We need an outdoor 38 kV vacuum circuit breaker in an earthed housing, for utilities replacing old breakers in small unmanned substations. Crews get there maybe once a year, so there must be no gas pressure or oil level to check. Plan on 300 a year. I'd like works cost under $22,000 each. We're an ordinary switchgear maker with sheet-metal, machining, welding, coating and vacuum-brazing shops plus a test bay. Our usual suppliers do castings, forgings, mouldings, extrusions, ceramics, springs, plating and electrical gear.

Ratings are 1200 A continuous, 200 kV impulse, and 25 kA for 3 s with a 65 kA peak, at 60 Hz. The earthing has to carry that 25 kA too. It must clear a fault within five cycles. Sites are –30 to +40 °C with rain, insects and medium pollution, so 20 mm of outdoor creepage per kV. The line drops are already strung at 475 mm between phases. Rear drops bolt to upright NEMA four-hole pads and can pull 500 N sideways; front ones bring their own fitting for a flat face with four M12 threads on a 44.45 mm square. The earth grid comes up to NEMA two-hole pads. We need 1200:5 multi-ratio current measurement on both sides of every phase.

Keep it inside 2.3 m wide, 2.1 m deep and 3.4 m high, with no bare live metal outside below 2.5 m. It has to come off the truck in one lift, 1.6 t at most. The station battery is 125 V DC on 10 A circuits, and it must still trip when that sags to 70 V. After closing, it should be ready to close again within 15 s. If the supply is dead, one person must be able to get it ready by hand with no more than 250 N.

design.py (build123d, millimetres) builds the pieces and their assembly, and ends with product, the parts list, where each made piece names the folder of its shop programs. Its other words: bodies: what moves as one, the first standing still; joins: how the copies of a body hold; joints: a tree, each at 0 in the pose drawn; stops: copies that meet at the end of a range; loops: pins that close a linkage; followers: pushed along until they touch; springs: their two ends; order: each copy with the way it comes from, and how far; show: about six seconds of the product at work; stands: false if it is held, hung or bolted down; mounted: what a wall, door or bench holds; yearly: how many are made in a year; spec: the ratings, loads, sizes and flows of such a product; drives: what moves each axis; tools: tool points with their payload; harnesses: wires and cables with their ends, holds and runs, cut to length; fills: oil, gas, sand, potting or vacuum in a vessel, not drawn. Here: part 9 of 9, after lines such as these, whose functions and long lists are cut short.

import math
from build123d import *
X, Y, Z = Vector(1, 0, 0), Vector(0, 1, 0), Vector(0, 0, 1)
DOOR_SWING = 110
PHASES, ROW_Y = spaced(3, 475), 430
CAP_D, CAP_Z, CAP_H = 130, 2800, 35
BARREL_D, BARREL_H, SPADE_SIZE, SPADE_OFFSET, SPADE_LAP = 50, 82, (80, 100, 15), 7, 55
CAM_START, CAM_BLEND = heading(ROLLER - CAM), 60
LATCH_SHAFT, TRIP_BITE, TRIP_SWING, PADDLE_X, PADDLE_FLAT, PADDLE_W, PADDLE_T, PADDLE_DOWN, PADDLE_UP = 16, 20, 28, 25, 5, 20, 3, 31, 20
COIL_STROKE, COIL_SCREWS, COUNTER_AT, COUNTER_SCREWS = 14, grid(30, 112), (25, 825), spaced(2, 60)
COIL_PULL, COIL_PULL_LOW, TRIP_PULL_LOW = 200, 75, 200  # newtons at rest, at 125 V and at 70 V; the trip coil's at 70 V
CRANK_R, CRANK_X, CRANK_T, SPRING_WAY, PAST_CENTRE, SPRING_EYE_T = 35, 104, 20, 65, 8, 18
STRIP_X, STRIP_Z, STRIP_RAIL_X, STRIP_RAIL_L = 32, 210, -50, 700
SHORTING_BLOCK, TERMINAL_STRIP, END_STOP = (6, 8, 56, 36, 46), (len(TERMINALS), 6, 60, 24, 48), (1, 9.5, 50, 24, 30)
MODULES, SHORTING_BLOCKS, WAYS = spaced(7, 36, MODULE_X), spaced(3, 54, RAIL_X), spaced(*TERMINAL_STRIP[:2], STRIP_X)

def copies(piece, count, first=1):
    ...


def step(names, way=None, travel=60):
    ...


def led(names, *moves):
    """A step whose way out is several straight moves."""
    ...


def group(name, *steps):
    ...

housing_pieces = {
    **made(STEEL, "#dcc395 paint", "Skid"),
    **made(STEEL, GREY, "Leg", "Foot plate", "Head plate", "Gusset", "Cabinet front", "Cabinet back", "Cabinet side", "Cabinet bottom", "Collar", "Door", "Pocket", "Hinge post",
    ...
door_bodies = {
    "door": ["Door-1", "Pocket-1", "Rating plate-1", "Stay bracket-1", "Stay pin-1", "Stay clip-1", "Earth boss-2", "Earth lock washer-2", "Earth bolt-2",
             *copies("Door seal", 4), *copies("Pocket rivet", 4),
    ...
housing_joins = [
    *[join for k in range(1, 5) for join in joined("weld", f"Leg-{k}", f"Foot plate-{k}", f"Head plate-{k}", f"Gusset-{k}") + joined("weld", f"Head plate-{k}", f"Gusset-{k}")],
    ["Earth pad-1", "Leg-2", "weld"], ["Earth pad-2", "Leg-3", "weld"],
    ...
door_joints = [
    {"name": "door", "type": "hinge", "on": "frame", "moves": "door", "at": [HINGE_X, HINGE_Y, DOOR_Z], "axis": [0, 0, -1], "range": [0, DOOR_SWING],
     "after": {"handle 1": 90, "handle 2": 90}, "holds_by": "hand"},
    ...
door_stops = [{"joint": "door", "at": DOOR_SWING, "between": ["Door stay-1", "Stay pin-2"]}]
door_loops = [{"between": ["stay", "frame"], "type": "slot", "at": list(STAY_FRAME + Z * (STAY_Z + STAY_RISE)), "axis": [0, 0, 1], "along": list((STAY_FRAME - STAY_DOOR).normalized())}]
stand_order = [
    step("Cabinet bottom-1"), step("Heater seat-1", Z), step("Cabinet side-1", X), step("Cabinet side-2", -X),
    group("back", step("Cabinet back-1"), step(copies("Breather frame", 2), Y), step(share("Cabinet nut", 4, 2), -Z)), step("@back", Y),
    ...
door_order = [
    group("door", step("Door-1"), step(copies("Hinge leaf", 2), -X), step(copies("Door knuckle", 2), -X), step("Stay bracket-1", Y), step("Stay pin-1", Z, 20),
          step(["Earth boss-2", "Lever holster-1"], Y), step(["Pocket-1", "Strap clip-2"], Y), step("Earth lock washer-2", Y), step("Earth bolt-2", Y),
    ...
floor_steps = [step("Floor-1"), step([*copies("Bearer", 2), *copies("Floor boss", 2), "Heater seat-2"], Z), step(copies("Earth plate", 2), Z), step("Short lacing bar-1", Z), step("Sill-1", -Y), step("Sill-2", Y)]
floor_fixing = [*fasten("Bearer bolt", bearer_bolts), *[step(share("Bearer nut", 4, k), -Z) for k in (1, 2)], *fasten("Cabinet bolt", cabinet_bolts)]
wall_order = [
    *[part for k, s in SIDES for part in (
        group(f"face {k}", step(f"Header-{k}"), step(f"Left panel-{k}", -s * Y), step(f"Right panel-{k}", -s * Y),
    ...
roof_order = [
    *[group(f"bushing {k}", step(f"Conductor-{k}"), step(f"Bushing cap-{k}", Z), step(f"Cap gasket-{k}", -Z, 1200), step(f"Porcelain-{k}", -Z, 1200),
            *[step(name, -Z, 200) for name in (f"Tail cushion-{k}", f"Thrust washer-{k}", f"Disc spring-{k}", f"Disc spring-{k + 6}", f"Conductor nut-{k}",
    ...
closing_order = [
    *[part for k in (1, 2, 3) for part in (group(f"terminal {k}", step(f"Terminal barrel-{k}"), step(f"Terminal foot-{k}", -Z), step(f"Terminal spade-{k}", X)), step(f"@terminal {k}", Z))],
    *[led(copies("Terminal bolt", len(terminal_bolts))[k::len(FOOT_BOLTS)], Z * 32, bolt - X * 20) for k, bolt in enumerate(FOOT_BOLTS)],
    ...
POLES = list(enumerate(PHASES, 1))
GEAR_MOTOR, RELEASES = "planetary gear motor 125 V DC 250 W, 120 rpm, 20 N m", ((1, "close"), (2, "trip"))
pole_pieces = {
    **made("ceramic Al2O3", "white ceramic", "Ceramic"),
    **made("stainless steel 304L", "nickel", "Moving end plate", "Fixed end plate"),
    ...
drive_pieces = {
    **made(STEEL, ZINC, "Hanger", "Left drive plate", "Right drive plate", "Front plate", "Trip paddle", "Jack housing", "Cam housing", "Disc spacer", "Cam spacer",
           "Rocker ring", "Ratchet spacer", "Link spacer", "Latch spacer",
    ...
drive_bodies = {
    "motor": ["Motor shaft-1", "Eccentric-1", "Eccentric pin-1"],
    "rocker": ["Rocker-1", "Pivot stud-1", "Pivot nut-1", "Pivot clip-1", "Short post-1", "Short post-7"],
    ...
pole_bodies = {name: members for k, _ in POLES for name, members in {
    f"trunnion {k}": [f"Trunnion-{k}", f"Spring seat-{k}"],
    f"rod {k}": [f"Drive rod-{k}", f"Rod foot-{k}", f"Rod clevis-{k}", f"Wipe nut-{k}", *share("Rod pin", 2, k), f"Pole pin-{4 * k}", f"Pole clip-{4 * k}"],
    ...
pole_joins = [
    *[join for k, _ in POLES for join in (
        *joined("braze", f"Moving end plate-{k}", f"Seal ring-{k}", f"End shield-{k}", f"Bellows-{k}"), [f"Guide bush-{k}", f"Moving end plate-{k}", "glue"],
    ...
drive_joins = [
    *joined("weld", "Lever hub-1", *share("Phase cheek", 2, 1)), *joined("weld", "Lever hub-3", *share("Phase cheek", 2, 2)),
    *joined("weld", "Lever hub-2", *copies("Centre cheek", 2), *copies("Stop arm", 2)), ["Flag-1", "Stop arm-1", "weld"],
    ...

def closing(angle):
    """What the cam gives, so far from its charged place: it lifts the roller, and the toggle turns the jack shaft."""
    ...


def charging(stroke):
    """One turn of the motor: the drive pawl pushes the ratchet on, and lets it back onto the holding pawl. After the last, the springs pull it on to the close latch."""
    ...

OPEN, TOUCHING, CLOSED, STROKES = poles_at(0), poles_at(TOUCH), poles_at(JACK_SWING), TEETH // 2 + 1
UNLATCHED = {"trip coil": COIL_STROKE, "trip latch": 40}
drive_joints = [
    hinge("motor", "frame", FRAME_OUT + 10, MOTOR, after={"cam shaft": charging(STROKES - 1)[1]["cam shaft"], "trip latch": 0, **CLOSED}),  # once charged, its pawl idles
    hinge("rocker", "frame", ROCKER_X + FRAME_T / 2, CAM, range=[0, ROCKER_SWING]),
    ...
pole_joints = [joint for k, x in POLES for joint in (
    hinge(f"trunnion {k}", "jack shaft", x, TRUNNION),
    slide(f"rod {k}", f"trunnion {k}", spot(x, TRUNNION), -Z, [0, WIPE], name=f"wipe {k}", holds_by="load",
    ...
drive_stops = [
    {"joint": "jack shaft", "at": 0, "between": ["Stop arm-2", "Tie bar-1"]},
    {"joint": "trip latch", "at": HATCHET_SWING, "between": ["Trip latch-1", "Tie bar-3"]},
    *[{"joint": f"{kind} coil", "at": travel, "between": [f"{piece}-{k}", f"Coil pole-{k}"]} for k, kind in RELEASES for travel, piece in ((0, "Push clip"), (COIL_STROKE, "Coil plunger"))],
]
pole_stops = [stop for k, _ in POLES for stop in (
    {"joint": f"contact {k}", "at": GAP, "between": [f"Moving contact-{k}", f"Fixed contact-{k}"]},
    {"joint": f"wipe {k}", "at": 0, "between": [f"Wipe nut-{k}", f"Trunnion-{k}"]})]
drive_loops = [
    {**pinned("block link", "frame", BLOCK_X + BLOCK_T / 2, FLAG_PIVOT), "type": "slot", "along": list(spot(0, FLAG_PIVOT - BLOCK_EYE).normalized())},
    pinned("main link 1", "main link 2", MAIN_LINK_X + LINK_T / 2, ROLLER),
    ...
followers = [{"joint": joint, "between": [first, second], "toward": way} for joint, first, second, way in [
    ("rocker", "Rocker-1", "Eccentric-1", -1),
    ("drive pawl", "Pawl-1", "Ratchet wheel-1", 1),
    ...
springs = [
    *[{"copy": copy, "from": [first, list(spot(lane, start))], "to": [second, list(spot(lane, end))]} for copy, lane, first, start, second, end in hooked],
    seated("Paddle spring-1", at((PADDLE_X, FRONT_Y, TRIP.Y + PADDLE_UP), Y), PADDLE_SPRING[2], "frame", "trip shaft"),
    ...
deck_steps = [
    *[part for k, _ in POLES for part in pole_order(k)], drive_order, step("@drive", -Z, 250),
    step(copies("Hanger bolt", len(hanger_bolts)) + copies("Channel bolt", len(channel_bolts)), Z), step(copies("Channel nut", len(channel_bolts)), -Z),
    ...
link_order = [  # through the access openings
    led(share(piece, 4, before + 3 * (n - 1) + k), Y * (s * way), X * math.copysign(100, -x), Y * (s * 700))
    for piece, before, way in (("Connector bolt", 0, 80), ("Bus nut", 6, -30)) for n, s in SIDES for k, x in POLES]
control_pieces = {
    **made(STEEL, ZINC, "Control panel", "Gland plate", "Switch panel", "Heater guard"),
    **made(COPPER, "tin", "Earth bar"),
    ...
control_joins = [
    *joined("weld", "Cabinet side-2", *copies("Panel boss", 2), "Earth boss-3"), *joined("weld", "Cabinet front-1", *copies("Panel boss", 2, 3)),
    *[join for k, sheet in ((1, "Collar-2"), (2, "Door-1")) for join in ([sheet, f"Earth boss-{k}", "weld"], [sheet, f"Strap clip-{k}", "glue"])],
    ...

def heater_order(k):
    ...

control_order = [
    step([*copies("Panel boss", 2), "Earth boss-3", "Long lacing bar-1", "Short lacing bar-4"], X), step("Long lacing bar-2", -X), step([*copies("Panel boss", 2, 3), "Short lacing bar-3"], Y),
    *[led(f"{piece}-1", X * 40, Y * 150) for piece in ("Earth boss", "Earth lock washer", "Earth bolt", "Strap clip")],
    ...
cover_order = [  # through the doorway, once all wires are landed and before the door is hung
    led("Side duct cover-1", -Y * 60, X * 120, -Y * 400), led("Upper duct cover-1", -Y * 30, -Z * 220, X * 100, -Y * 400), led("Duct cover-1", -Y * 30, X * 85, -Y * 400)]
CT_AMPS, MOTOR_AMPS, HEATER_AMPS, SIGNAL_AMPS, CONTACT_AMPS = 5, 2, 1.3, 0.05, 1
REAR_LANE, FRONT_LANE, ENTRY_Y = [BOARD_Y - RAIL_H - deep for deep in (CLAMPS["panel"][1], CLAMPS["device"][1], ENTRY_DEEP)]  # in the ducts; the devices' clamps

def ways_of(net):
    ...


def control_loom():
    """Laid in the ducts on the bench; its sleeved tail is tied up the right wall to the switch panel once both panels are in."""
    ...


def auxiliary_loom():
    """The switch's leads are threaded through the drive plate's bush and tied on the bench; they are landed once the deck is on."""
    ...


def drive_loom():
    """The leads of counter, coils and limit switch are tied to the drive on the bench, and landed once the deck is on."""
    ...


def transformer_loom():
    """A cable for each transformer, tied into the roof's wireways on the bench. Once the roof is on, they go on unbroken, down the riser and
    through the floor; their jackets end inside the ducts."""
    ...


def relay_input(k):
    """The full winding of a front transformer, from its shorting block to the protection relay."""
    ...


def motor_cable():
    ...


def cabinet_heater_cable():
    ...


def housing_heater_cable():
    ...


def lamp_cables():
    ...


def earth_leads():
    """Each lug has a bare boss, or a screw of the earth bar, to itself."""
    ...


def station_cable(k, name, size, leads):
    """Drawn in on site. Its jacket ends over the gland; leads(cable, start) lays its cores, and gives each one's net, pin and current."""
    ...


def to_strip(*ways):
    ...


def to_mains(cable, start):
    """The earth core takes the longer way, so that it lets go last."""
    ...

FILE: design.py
def to_rear_blocks(cable, start):
    z = start.Z + 18
    last, *others = [cable.device(f"block {n}", f"Shorting block-{n}", SHORTING_BLOCK, x, STRIP_Z, -1, "X1 - - - X5", False) for n, x in enumerate(SHORTING_BLOCKS, 4)]
    stops = [cable.hold(f"under {name}", (cable.place(name).X, ENTRY_Y, z), X) for name in others]
    for stop, name in zip(stops, others):
        cable.run(stop, name)
    cable.run("jacket", (start.X, start.Y, z), (start.X - 55, ENTRY_Y, z), *reversed(stops), (cable.place(last).X, ENTRY_Y, z), last)
    return [(f"CT{n}{tap}", f"block {n}.{tap}", CT_AMPS) for n in (4, 5, 6) for tap in ("X1", "X5")]


FIRST_CONTACT = ways_of("AUX43")[0]
harnesses = [harness.listed() for harness in (
    control_loom(), *[relay_input(k) for k, _ in POLES], auxiliary_loom(), drive_loom(), motor_cable(), transformer_loom(), cabinet_heater_cable(), housing_heater_cable(), *lamp_cables(), *earth_leads(),
    station_cable(1, "transformers", 4, to_rear_blocks),
    station_cable(2, "AC supply", 4, to_mains),
    station_cable(3, "trip", 4, to_strip(*[ways_of(net)[0] for net in ("T+", "T-", "TP", "TRIP")])),
    station_cable(4, "control", 4, to_strip(*[ways_of(net)[0] for net in ("C+", "C-", "REMOTE", "CLOSE")])),
    station_cable(5, "position", 1.5, to_strip(*range(FIRST_CONTACT, FIRST_CONTACT + 8))),
    station_cable(6, "position and alarm", 1.5, to_strip(*range(FIRST_CONTACT + 8, FIRST_CONTACT + 16))))]

product = {
    "name": "Outdoor 38 kV vacuum circuit breaker",
    "yearly": 300,
    "pieces": {**housing_pieces, **pole_pieces, **drive_pieces, **control_pieces},
    "bodies": {"frame": ["Floor-1"], **door_bodies, **drive_bodies, **pole_bodies},
    "joins": housing_joins + pole_joins + drive_joins + control_joins,
    "joints": door_joints + drive_joints + pole_joints,
    "stops": door_stops + drive_stops + pole_stops,
    "loops": door_loops + drive_loops,
    "followers": followers,
    "springs": springs,
    "drives": [
        # Eccentric and rocker give the cam shaft 7.4 times the motor's torque at least; the springs ask 88 N m at most, and are charged in 8 s.
        {"joint": "motor", "by": ["Motor case-1", "Motor shaft-1"], "rated": 20, "peak": 40, "speed": 720, "brake": False},
        *[{"joint": f"{kind} coil", "by": [f"Coil winding-{k}", f"Coil plunger-{k}"], "rated": COIL_PULL, "peak": 330, "speed": 1200, "brake": False} for k, kind in RELEASES],
    ],
    "tools": [{"on": f"Terminal spade-{k}", "at": [x + SPADE_OFFSET, ROW_Y, CAP_Z + CAP_H + BARREL_H + 60], "payload_kg": 50} for k, x in POLES],  # the line's pull on a terminal
    "fills": [{"in": f"Ceramic-{k}", "of": "vacuum", "litres": 3} for k, _ in POLES],
    "harnesses": harnesses,
    "order": [
        *stand_order, *control_order,
        group("deck", *floor_steps, step(["Grommet-1", "Heater gland-1"], Z), step("Heater gland nut-1", -Z), *heater_order(2), *deck_steps),
        led("@deck", Z * 20, Y * 120, Z * 750), *floor_fixing,
        *wall_order, *roof_order, *link_order, *cover_order, *door_order, *closing_order,
    ],
    "show": [
        {"move": {"handle 1": 90, "handle 2": 90}, "seconds": 0.5},
        {"move": {"door": DOOR_SWING}, "seconds": 1.2},
        # Close: the latch frees the cam shaft, and the springs turn it to their other dead centre. The latch is back before the blocking link is up.
        {"move": {"close coil": COIL_STROKE}, "seconds": 0.2},
        *[{"move": {"cam shaft": angle - 5, "close coil": COIL_STROKE * (angle <= CAM_BLEND), **closing(angle)}, "seconds": 0.15, "steady": True} for angle in range(20, 161, 20)],
        {"move": {"cam shaft": 180 - PAST_CENTRE, "trip latch": 0, **CLOSED}, "seconds": 0.2},
        # Charge: each turn of the motor moves the ratchet on a tooth, while the roller rides on the cam's rim.
        *[{"move": move, "seconds": 0.08, "steady": True} for stroke in range(1, STROKES + 1) for move in charging(stroke)],
        # Trip: the toggle gives way, the contact springs relax, the contacts part, and the latch falls back.
        {"move": {"trip coil": COIL_STROKE}, "seconds": 0.2},
        {"move": {**TOUCHING, **UNLATCHED}, "seconds": 0.2, "steady": True},
        {"move": {**OPEN, **UNLATCHED}, "seconds": 0.4},
        {"move": {**OPEN, "trip latch": 0}, "seconds": 0.2},
        {"move": {"trip coil": 0}, "seconds": 0.2},
    ],
    "stands": False,
    "mounted": copies("Skid", 2),
    "spec": {
        "size": [2036, 1846, 3017],
        "grams": 1428000,
        "volts": 38000, "amps": 1200, "hz": 60, "ka": 25, "bil_kv": 200, "watts_lost": 450, "cooling": "AN", "ip": "IP44", "hot": dict.fromkeys(copies("Heater", 2), 120),
        "mates": [["Terminal spade-2", "NEMA pad 4"], ["Earth pad-1", "NEMA pad 2"], ["Post insert-1", "post insulator 76"], ["Pole channel-1", "post seat 76"],
                  ["Bus link-1", "bar end 80"], ["Rail-1", "DIN rail"], ["Control breaker-1", "DIN foot"], ["Gland plate-1", "gland hole M25"], ["Switch panel-1", "22 mm hole"]],
        "swap": {"pull": [0, 0, 1], "grip": "Lifting lug-1", "release": "anchor bolts", "live": False, "tools": True},
        "work": [{"drive": "trip coil", "by": "motor", "out": "trip shaft", "travel": TRIP_BITE + 5, "newtons": 1800, "rated": TRIP_PULL_LOW},  # friction of 1.1 kN on the half round
                 {"drive": "close coil", "by": "motor", "out": "close latch", "travel": 8, "newtons": 1500, "rated": COIL_PULL_LOW}],
        "loads": [{"on": "Terminal spade-2", "newtons": 500, "way": [0, 1, 0]}],  # the line's pull
    },
}
